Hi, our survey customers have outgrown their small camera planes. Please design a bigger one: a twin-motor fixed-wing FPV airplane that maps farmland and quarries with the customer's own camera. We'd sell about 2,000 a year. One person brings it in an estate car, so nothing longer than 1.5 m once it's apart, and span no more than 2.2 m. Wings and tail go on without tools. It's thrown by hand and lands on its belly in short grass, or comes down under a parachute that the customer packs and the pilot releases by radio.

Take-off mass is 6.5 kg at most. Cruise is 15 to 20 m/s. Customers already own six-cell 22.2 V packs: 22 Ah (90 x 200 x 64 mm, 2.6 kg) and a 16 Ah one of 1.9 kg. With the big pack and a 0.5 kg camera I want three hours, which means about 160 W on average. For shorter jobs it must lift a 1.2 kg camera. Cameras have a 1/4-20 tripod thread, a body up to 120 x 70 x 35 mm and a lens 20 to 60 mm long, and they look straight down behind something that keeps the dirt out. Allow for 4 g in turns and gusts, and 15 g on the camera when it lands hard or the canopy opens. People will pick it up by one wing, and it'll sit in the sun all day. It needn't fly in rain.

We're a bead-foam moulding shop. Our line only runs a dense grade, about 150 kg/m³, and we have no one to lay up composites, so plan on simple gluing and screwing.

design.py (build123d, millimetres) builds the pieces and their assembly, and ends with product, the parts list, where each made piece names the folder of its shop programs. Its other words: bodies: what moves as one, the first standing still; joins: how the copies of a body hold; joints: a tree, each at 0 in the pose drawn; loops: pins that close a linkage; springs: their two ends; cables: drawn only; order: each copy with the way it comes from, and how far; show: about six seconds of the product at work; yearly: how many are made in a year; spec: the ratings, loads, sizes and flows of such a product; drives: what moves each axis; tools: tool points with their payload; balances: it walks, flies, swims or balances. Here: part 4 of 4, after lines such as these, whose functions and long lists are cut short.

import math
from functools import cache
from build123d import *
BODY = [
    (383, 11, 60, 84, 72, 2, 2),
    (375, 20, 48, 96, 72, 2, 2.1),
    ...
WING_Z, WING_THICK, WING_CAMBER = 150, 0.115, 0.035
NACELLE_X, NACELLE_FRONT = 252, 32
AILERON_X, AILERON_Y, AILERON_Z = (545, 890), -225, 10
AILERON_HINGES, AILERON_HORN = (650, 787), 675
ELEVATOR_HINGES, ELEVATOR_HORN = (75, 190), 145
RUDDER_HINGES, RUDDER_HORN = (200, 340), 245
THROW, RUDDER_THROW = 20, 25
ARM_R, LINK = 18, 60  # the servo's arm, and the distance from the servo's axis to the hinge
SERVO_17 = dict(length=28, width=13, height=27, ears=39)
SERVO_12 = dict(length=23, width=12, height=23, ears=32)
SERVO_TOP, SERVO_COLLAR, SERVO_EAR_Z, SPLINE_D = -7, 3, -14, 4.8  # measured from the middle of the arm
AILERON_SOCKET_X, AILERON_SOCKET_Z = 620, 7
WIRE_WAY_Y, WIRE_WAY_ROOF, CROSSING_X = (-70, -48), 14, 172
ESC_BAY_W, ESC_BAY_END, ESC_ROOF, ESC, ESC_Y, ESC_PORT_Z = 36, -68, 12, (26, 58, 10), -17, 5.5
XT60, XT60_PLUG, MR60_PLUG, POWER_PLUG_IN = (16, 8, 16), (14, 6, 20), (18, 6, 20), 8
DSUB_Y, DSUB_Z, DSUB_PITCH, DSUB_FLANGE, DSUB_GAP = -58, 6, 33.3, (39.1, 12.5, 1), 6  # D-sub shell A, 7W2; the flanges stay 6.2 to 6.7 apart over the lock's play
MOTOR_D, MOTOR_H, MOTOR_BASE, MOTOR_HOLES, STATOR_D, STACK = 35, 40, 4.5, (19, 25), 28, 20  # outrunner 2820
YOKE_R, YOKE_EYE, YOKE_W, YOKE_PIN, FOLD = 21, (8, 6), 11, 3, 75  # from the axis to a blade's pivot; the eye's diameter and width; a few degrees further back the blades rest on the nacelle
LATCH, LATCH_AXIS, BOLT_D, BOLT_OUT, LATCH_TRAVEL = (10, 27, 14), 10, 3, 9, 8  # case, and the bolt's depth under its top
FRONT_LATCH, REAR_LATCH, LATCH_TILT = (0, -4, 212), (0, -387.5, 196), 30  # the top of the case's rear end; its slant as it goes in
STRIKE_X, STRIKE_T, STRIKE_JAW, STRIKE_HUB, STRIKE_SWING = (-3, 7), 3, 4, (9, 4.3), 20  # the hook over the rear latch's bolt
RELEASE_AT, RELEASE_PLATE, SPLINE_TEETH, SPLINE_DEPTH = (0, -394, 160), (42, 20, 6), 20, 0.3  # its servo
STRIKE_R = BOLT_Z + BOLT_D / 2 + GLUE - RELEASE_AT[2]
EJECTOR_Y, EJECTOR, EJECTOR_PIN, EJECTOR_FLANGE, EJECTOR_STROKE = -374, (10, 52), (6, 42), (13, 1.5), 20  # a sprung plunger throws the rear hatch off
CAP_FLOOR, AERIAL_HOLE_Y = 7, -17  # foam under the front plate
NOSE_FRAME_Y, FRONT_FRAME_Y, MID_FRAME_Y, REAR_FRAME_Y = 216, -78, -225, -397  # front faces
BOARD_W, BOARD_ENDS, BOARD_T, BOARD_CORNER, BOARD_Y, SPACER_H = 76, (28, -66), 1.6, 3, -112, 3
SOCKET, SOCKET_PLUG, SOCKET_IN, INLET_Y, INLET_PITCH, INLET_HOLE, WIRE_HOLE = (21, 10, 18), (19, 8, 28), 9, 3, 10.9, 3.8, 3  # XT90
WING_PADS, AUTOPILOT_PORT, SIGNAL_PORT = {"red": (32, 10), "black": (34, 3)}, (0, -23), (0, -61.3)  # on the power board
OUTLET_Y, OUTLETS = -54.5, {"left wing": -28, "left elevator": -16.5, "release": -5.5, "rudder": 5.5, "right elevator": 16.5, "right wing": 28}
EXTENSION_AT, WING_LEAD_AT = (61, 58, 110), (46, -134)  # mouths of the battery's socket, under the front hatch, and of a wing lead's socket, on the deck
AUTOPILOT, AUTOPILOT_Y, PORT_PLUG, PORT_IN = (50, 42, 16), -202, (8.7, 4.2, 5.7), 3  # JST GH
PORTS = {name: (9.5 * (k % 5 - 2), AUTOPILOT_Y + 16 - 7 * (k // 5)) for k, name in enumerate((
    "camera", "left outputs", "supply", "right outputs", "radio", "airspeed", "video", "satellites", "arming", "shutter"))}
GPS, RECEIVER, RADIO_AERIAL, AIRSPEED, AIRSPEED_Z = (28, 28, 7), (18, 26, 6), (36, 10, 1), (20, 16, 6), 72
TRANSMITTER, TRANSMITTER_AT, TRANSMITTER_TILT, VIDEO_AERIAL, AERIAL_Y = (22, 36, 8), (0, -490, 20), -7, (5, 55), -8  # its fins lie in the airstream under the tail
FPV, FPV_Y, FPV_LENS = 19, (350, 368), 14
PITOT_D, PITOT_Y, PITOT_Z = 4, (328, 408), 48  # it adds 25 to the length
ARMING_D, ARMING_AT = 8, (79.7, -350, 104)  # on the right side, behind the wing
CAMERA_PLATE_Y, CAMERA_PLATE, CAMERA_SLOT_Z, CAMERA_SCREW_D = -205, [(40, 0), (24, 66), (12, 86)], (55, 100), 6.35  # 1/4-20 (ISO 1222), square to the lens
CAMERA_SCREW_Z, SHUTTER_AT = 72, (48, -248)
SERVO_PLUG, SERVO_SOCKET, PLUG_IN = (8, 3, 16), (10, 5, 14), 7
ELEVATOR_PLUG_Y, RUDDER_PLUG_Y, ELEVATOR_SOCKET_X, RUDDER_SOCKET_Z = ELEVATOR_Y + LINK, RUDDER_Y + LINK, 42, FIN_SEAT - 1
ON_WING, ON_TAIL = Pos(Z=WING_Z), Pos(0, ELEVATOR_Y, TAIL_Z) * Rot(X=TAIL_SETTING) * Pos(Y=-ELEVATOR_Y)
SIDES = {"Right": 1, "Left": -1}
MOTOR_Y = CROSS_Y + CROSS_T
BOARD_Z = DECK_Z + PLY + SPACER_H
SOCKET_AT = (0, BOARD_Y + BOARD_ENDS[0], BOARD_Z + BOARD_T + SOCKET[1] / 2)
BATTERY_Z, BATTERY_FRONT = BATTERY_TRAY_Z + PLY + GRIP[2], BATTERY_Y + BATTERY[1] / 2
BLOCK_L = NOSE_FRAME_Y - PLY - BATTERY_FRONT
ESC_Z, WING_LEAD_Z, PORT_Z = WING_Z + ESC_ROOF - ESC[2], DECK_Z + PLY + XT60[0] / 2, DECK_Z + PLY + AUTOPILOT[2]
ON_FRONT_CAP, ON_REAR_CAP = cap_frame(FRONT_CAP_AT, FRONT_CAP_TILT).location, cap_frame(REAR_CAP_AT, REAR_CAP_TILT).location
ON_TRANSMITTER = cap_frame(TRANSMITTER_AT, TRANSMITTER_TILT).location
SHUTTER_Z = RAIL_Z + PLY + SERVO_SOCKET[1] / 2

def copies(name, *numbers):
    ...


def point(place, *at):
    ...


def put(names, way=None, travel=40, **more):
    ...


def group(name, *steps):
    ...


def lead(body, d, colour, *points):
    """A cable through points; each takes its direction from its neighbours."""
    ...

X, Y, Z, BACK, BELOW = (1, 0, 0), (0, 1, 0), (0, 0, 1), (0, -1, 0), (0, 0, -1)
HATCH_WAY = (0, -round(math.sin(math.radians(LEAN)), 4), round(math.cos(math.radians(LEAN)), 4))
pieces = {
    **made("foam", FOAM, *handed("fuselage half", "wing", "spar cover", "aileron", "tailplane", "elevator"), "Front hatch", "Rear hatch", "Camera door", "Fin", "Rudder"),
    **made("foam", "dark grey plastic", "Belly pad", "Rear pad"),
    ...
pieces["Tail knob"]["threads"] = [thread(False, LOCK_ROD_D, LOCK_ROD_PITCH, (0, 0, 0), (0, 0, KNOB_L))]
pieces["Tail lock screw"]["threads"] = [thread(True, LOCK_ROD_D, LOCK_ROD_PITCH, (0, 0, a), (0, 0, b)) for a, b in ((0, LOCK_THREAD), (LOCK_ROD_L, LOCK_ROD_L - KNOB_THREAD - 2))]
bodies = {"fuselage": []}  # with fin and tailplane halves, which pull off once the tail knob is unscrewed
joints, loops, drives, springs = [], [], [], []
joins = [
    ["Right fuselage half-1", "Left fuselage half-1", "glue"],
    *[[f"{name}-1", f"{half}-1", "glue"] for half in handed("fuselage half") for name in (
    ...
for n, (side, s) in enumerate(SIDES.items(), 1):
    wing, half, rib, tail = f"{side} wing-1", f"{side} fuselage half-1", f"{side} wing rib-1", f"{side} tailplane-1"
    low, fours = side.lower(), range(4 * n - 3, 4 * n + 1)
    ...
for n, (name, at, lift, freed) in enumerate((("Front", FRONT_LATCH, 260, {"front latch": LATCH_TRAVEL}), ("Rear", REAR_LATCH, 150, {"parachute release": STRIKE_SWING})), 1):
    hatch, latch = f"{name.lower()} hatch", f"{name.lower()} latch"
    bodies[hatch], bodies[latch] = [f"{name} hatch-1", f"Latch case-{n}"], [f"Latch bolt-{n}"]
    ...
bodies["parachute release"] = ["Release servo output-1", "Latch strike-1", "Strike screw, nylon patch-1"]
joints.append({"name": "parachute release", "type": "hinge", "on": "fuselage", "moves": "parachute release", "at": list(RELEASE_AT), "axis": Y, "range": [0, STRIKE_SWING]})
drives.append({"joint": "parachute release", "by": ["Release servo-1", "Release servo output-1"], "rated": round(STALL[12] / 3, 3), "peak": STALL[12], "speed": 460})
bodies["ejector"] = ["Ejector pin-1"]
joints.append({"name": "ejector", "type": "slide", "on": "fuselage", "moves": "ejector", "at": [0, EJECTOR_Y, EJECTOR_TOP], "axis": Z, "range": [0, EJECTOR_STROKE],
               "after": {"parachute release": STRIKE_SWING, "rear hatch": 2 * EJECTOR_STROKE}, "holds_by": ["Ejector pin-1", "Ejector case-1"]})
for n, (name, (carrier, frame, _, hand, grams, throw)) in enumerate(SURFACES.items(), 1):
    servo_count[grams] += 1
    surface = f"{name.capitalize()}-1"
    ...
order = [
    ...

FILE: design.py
    group("payload",
          group("camera stand", put("Camera plate-1"), put(copies("Gusset", 1, 2), BACK, 10)),
          put("Payload tray-1"), put("@camera stand", Z, 10),
          group("door", put("Camera door-1"), put("Camera window-1", Z, 10)), put("@door", BELOW, 10),
          put("Camera screw-1", BACK, 15), put("Camera nut-1", Y, 10)),
    put("@payload", BELOW, 130),
    put(copies("Tray screw", 1, 2, 3, 4), BELOW),
    put("Battery-1", path=[[0, 0, 3], [0, BLOCK_L - 3, 0], [0, 0, 200]]),
    put("Crush block-1", Z, 200),
    put(copies("Battery strap", 1, 2), in_place="wound"),
    put("Battery plug-2", Y, 15),
    group("front hatch", put("Front hatch-1"), put(["Latch case-1", "Latch bolt-1"], Z, 20)),
    put("@front hatch", HATCH_WAY, 100),
    put("Front plate-1", Z),  # set over the bolt, so that the hatch shuts without play
    put("Rear hatch-1", HATCH_WAY, 100),
    put(["Latch case-2", "Latch bolt-2"], (0, *[round(f(math.radians(LATCH_TILT)), 4) for f in (math.cos, math.sin)]), 30,  # its bolt is tucked under the hook, and its case swung down into the glue
        turn={"at": [0, REAR_LATCH[1] - BOLT_OUT + STRIKE_T, RELEASE_AT[2] + STRIKE_R], "axis": X, "angle": LATCH_TILT}),
    *[put([f"{side} yoke-1", *copies(f"{side} blade", 1, 2)], Y) for side in SIDES],
    put(copies("Propeller washer", 1, 2), Y),
    put(copies("Propeller nut", 1, 2), Y),
]

#   22.2 V (25.2 V full): battery, XT90 under the front hatch (90 A; pulling it is the main switch), 12 AWG extension, power board with a shunt and a 50 A fuse for each side;
#           XT60, 14 AWG, the root connectors' power contacts (40 A) and XT60I to each speed controller (40 A); MR60 and three phase leads to each motor.
#           A motor takes 22 A lasting and 38 A at most: the autopilot reads the shunts and limits the throttle to that.
#   5 V, 5 A for the servos alone: a converter of its own behind a 2 A fuse, and six outlets on the board, each behind a 1.5 A resettable fuse, with 26 AWG leads:
#           through the root connectors to the aileron servos (1 A stall each), through the tail plugs to the elevator (0.7 A each) and rudder servos (1 A): 4.4 A in all.
#           The release servo (0.7 A) moves only with the controls at rest. Two leads bring the autopilot's eight signals, the throttles among them, to the outlets.
#   5 V for the avionics: a second converter, and a six-wire lead (with voltage and current signals) to the autopilot (0.3 A), and from its sockets:
#           satellite receiver, radio receiver, airspeed sensor, arming button, video transmitter and FPV camera (0.7 A in all). The user's mapping camera has its own cell; its shutter lead plugs into a socket on the rear rail.
#   The pack has no protection board: the speed controllers cut off at low voltage, and the autopilot turns home before that.
#   Stop: the motors stay dead until the arming button behind the wing is pressed, and it stops them again; in flight, the radio's throttle cut and the autopilot's failsafe.
#           Once armed, the autopilot still holds them until 0.2 s after a throw of at least 5 m/s. With the throttle closed the speed controllers brake, so that the propellers fold.
#   Each servo has its potentiometer; the motors are sensorless. Power leads are drawn pole by pole; a servo's or module's lead is one cable with all its cores.
ROOT_Z, TOP, SOCKET_Z, ESC_PLUG_Z = WING_Z + DSUB_Z, BOARD_Z + BOARD_T, SOCKET_AT[2], ESC_Z + ESC_PORT_Z
XT90_OUT, XT60_OUT, PORT_TOP = SOCKET_PLUG[2] - SOCKET_IN, XT60_PLUG[2] - POWER_PLUG_IN, PORT_Z + PORT_PLUG[2] - PORT_IN


def from_port(name):
    return (*PORTS[name], PORT_TOP), (*PORTS[name], PORT_TOP + 3)


def from_board(x, y):
    return (x, BOARD_Y + y, TOP), (x, BOARD_Y + y, TOP + 9)


def mirrored(s, *points):
    return [(s * x, y, z) for x, y, z in points]


def aft(s, lane, y):
    """Down through the deck's side window at y, and back through the rear frame in a lane of its own."""
    return mirrored(s, (44, y, 156), (50, y, 146), (50, y - 1, 132), (47, y - 14, 123), (lane + 12, -270, 120), (lane, -395, 114))


cables = [
    lead("fuselage", 2.5, "black", *from_board(*AUTOPILOT_PORT), (0, -146, 160), (0, -176, 164), *from_port("supply")[::-1]),
    *[lead("fuselage", 1.8, "white", *from_board(s * 4, SIGNAL_PORT[1]), (s * 6, -176, 157), (s * 8.5, -182, 159), *from_port(f"{side.lower()} outputs")[::-1]) for side, s in SIDES.items()],

    lead("fuselage", 1.5, "black", *from_port("radio"), (20, -176, 161), (20, -130, 152), (20, -100, 150), (19, -80, 154), (12, -62, 178), (6, -54, 187), point(ON_FRONT_CAP, 5, -RECEIVER[1] / 2, -CAP_FLOOR - 3)),
    lead("fuselage", 1.1, "black", *[point(ON_FRONT_CAP, 0, y, z) for y, z in ((-RECEIVER[1] / 2, -CAP_FLOOR - 3), (AERIAL_HOLE_Y, -CAP_FLOOR), (AERIAL_HOLE_Y, -1), (AERIAL_HOLE_Y + 5, 2), (-RADIO_AERIAL[1] / 2, 0.6))]),
    lead("fuselage", 1.5, "black", *from_port("camera"), (-20, -176, 161), (-20, -130, 152), (-20, -100, 150), (-24, -76, 148), (-54, -30, 118), (-58, 100, 104), (-49, 214, 110), (-24, 290, 84), (0, 335, BODY[0][4]), (0, FPV_Y[0], BODY[0][4])),
    lead("fuselage", 1.5, "black", *from_port("airspeed"), (-28, -194, 160), (-48, -196, 158), (-56, -194, 146), (-56, -190, 132), (-56, -170, 121), (-54, -80, 114), (-56, 100, 100), (-46, 200, 108), (-42, 215, 109), (-32, 224, 98),
         (-18, 221, 76), (-AIRSPEED[0] / 2, NOSE_FRAME_Y + 3, AIRSPEED_Z)),
    lead("fuselage", 3, "light grey", (3, NOSE_FRAME_Y + AIRSPEED[2], AIRSPEED_Z - 3), (3, 245, 66), (0, 305, PITOT_Z), (0, PITOT_Y[0], PITOT_Z)),  # hoses
    lead("fuselage", 3, "light grey", (-3, NOSE_FRAME_Y + AIRSPEED[2], AIRSPEED_Z + 3), (2, 250, 75), (5, 315, 68), (1, 330, 64), (0, PITOT_Y[0] + 5, PITOT_Z + 8)),
    lead("fuselage", 1.5, "black", *from_port("video"), (-20, -195, 163), *aft(-1, 22, -197), (-10, -450, 80), *[point(ON_TRANSMITTER, 0, 7, TRANSMITTER[2] + z) for z in (14, 0)]),
    lead("fuselage", 1.5, "black", *from_port("satellites"), (12, -196, 164), *aft(1, 22, -197), (10, -470, 126), *[point(ON_REAR_CAP, 0, GPS[1] / 2 + y, z) for y, z in ((10, -16), (9, -2), (5, 3), (0, 3.5))]),
    lead("fuselage", 1.5, "black", *from_port("arming"), (20, -193, 160), *aft(1, 34, -193.5)[:4], (50, -300, 110), (54, -342, 104), (ARMING_AT[0] - 14, *ARMING_AT[1:])),
    lead("fuselage", 1.5, "black", *from_port("shutter"), (28, -191, 159), (50, -190, 157), (57, -190, 146), (57, -190, 130), (62, -205, 118), (64, -275, 95), (52, -286, 45), (SHUTTER_AT[0], -274, SHUTTER_Z + 2),
         (SHUTTER_AT[0], SHUTTER_AT[1] - SERVO_SOCKET[2], SHUTTER_Z)),
    lead("fuselage", 1.2, "orange", *from_board(OUTLETS["release"], OUTLET_Y), (-14, -162, 157), *aft(-1, 28, -158), (-22, -425, 128), (-10, -434, 150), (-6, -430, 159), (-6, RELEASE_AT[1] + SERVO_TOP - SERVO_12["height"], RELEASE_AT[2])),
    lead("fuselage", 1.2, "orange", *from_board(OUTLETS["rudder"], OUTLET_Y), (14, -162, 157), *aft(1, 10, -172), (8, -716, 96), (6, -744, 95), (0, RUDDER_PLUG_Y + 1, 108), (0, RUDDER_PLUG_Y, 125), (0, RUDDER_PLUG_Y, RUDDER_SOCKET_Z - SERVO_SOCKET[2])),
    lead("fuselage", 1.2, "orange", (0, RUDDER_PLUG_Y, RUDDER_SOCKET_Z + SERVO_PLUG[2] - PLUG_IN), (0, RUDDER_PLUG_Y, RUDDER_HORN + SERVO_TOP - SERVO_17["height"])),
]
for colour, way in (("red", 1), ("black", -1)):
    x, y, z = EXTENSION_AT
    z += way * INLET_PITCH / 2
    cables += [
        lead("fuselage", 4.5, colour, (14 - 4 * way, BATTERY_FRONT, 97), (16 - 4 * way, BATTERY_FRONT + 14, 100), (34 - 4 * way, BATTERY_FRONT + 16, z + 2), (48, BATTERY_FRONT - 6, z + 1), (x - 2, y + 55, z), (x, y + XT90_OUT, z)),
        lead("fuselage", 4.5, colour, (x, y - SOCKET[2], z), (x - 2, y - 40, z + 3), (40 + 6 * way, -14, z + 18), (12 + 6 * way, -34 - 3 * way, SOCKET_Z), (way * INLET_PITCH / 2, -52, SOCKET_Z), (way * INLET_PITCH / 2, SOCKET_AT[1] + XT90_OUT, SOCKET_Z)),
    ]
for side, s in SIDES.items():
    wing, nacelle, (x, y) = f"{side.lower()} wing", s * NACELLE_X, WING_LEAD_AT
    for (colour, pad), way in zip(WING_PADS.items(), (1, -1)):
        z, contact, pole = WING_LEAD_Z + 3.6 * way, DSUB_Y + 8 * way, NACELLE_X + 3.6 * way
        cables += [
            lead("fuselage", 3.5, colour, *mirrored(s, (pad[0], BOARD_Y + pad[1], TOP), (pad[0] - 1, BOARD_Y + pad[1] - 4, TOP + 10), (32 - 3 * way, -130, 153 + way), (20 - 3 * way, -153, 150 + way), (32 - way, -167 - 2 * way, z + 11),
                                                   (x, y - XT60_OUT - 16, z + 4), (x, y - XT60_OUT, z))),
            lead("fuselage", 3.5, colour, *mirrored(s, (x, y + XT60[2], z), (x, -98, z + 1), (x, -80, z + 4), (x + 8 - 3 * way, contact - 3, ROOT_Z - 3), (74, contact, ROOT_Z), (103, contact, ROOT_Z))),
            lead(wing, 3.5, colour, *mirrored(s, (129.2, contact, ROOT_Z), (175, contact, ROOT_Z + 1), (208, DSUB_Y - 3 + 5 * way, ROOT_Z + 1), (236, -76 - 4 * way, ESC_PLUG_Z + 2 * way + 1), (pole - 3, -72 - 4 * way, ESC_PLUG_Z), (pole, ESC_Y - ESC[1] / 2 - XT60_OUT, ESC_PLUG_Z))),
        ]
    cables += [
        lead("fuselage", 2.2, "white", *mirrored(s, *from_board(OUTLETS["right wing"], OUTLET_Y), (26, -158, 157), (25, -126, 157), (27, -110, 151), (36, -92, 150), (39, -78, 153), (52, DSUB_Y - 1, ROOT_Z + 3), (74, DSUB_Y, ROOT_Z), (107, DSUB_Y, ROOT_Z))),
        lead(wing, 1.2, "white", *mirrored(s, (125.2, DSUB_Y + 1, ROOT_Z + 1), (208, DSUB_Y - 2, ROOT_Z + 5), (236, -72, ESC_PLUG_Z + 7), (NACELLE_X - 2, -68, ESC_PLUG_Z + 3), (NACELLE_X, ESC_Y - ESC[1] / 2 - XT60_OUT, ESC_PLUG_Z + 2))),
        lead(wing, 1.2, "orange", *mirrored(s, (125.2, DSUB_Y - 1, ROOT_Z - 1), (160, DSUB_Y + 2, 155), (CROSSING_X - 1, -62, 154), (CROSSING_X, -73, 150), (CROSSING_X, -85, 150), (CROSSING_X, -120, 150), (CROSSING_X + 2, -135, 154),
                                            (192, AILERON_Y + LINK + 4, 156), (205, AILERON_Y + LINK, 156), (220, AILERON_Y + LINK, 156), (400, AILERON_Y + LINK, 156),
                                            (AILERON_SOCKET_X - SERVO_SOCKET[2], AILERON_Y + LINK, WING_Z + AILERON_SOCKET_Z))),
        lead(wing, 1.2, "orange", *mirrored(s, *[(at, AILERON_Y + LINK, WING_Z + AILERON_SOCKET_Z) for at in (AILERON_SOCKET_X + SERVO_PLUG[2] - PLUG_IN, AILERON_HORN + SERVO_TOP - SERVO_17["height"])])),
        *[lead(wing, 2.5, "black", (nacelle + 2 * dx, ESC_Y + ESC[1] / 2 + XT60_OUT, ESC_PLUG_Z), (nacelle + 1.5 * dx, 31, WING_Z + 9), (nacelle + dx, MOTOR_Y - 3, WING_Z + 13), (nacelle + dx, MOTOR_Y + 3, WING_Z + 13),
               (nacelle + dx, MOTOR_Y + MOTOR_BASE + 6, WING_Z + 12)) for dx in (-2.6, 0, 2.6)],
        lead("fuselage", 1.2, "orange", *mirrored(s, *from_board(OUTLETS["right elevator"], OUTLET_Y), (25, -172, 155)), *aft(s, 15, -180),
             *mirrored(s, (14, -716, 96), (12, -745, 95), (13, -759, 102), *[point(ON_TAIL, ELEVATOR_SOCKET_X - SERVO_SOCKET[2] - back, ELEVATOR_PLUG_Y, 0) for back in (8, 0)])),
        lead("fuselage", 1.2, "orange", *mirrored(s, *[point(ON_TAIL, at, ELEVATOR_PLUG_Y, 0) for at in (ELEVATOR_SOCKET_X + SERVO_PLUG[2] - PLUG_IN, ELEVATOR_HORN + SERVO_TOP - SERVO_12["height"])])),
    ]


def fly(turns, roll=0, pitch=0, yaw=0):
    return {"move": {"right propeller": 360 * turns, "left propeller": 360 * turns, "right aileron": -roll, "left aileron": roll, "right elevator": -pitch, "left elevator": -pitch, "rudder": yaw}, "seconds": 1, "steady": True}


product = {
    "name": "Twin-motor fixed-wing FPV airplane",
    "yearly": 2000,
    "pieces": pieces,
    "bodies": bodies,
    "joins": joins,
    "joints": joints,
    "loops": loops,
    "springs": springs,
    "drives": drives,
    "tools": [{"on": "Camera plate-1", "at": [0, CAMERA_PLATE_Y, CAMERA_SCREW_Z], "payload_kg": 1.2}],
    "balances": True,  # it flies
    "cables": cables,
    "order": order,
    "show": [fly(2), fly(5, pitch=THROW), fly(8, THROW, 8, RUDDER_THROW), fly(11, -THROW, 8, -RUDDER_THROW), fly(14, pitch=-THROW), fly(17),
             {"move": {f"{side.lower()} {place} blade": FOLD for side in SIDES for place in ("inner", "outer")}, "seconds": 0.3},
             {"move": {"parachute release": STRIKE_SWING}, "seconds": 0.3},
             {"move": {"ejector": EJECTOR_STROKE, "rear hatch": round(EJECTOR_STROKE / HATCH_WAY[2] + 0.1, 1)}, "seconds": 0.2}, {"move": {"rear hatch": 120}, "seconds": 0.5}],
    "spec": {"grams": 6070, "size": [1934, 1312, 394], "volts": 22.2, "watts": 160, "run_hours": 3, "use": "aircraft, outdoor"},
}
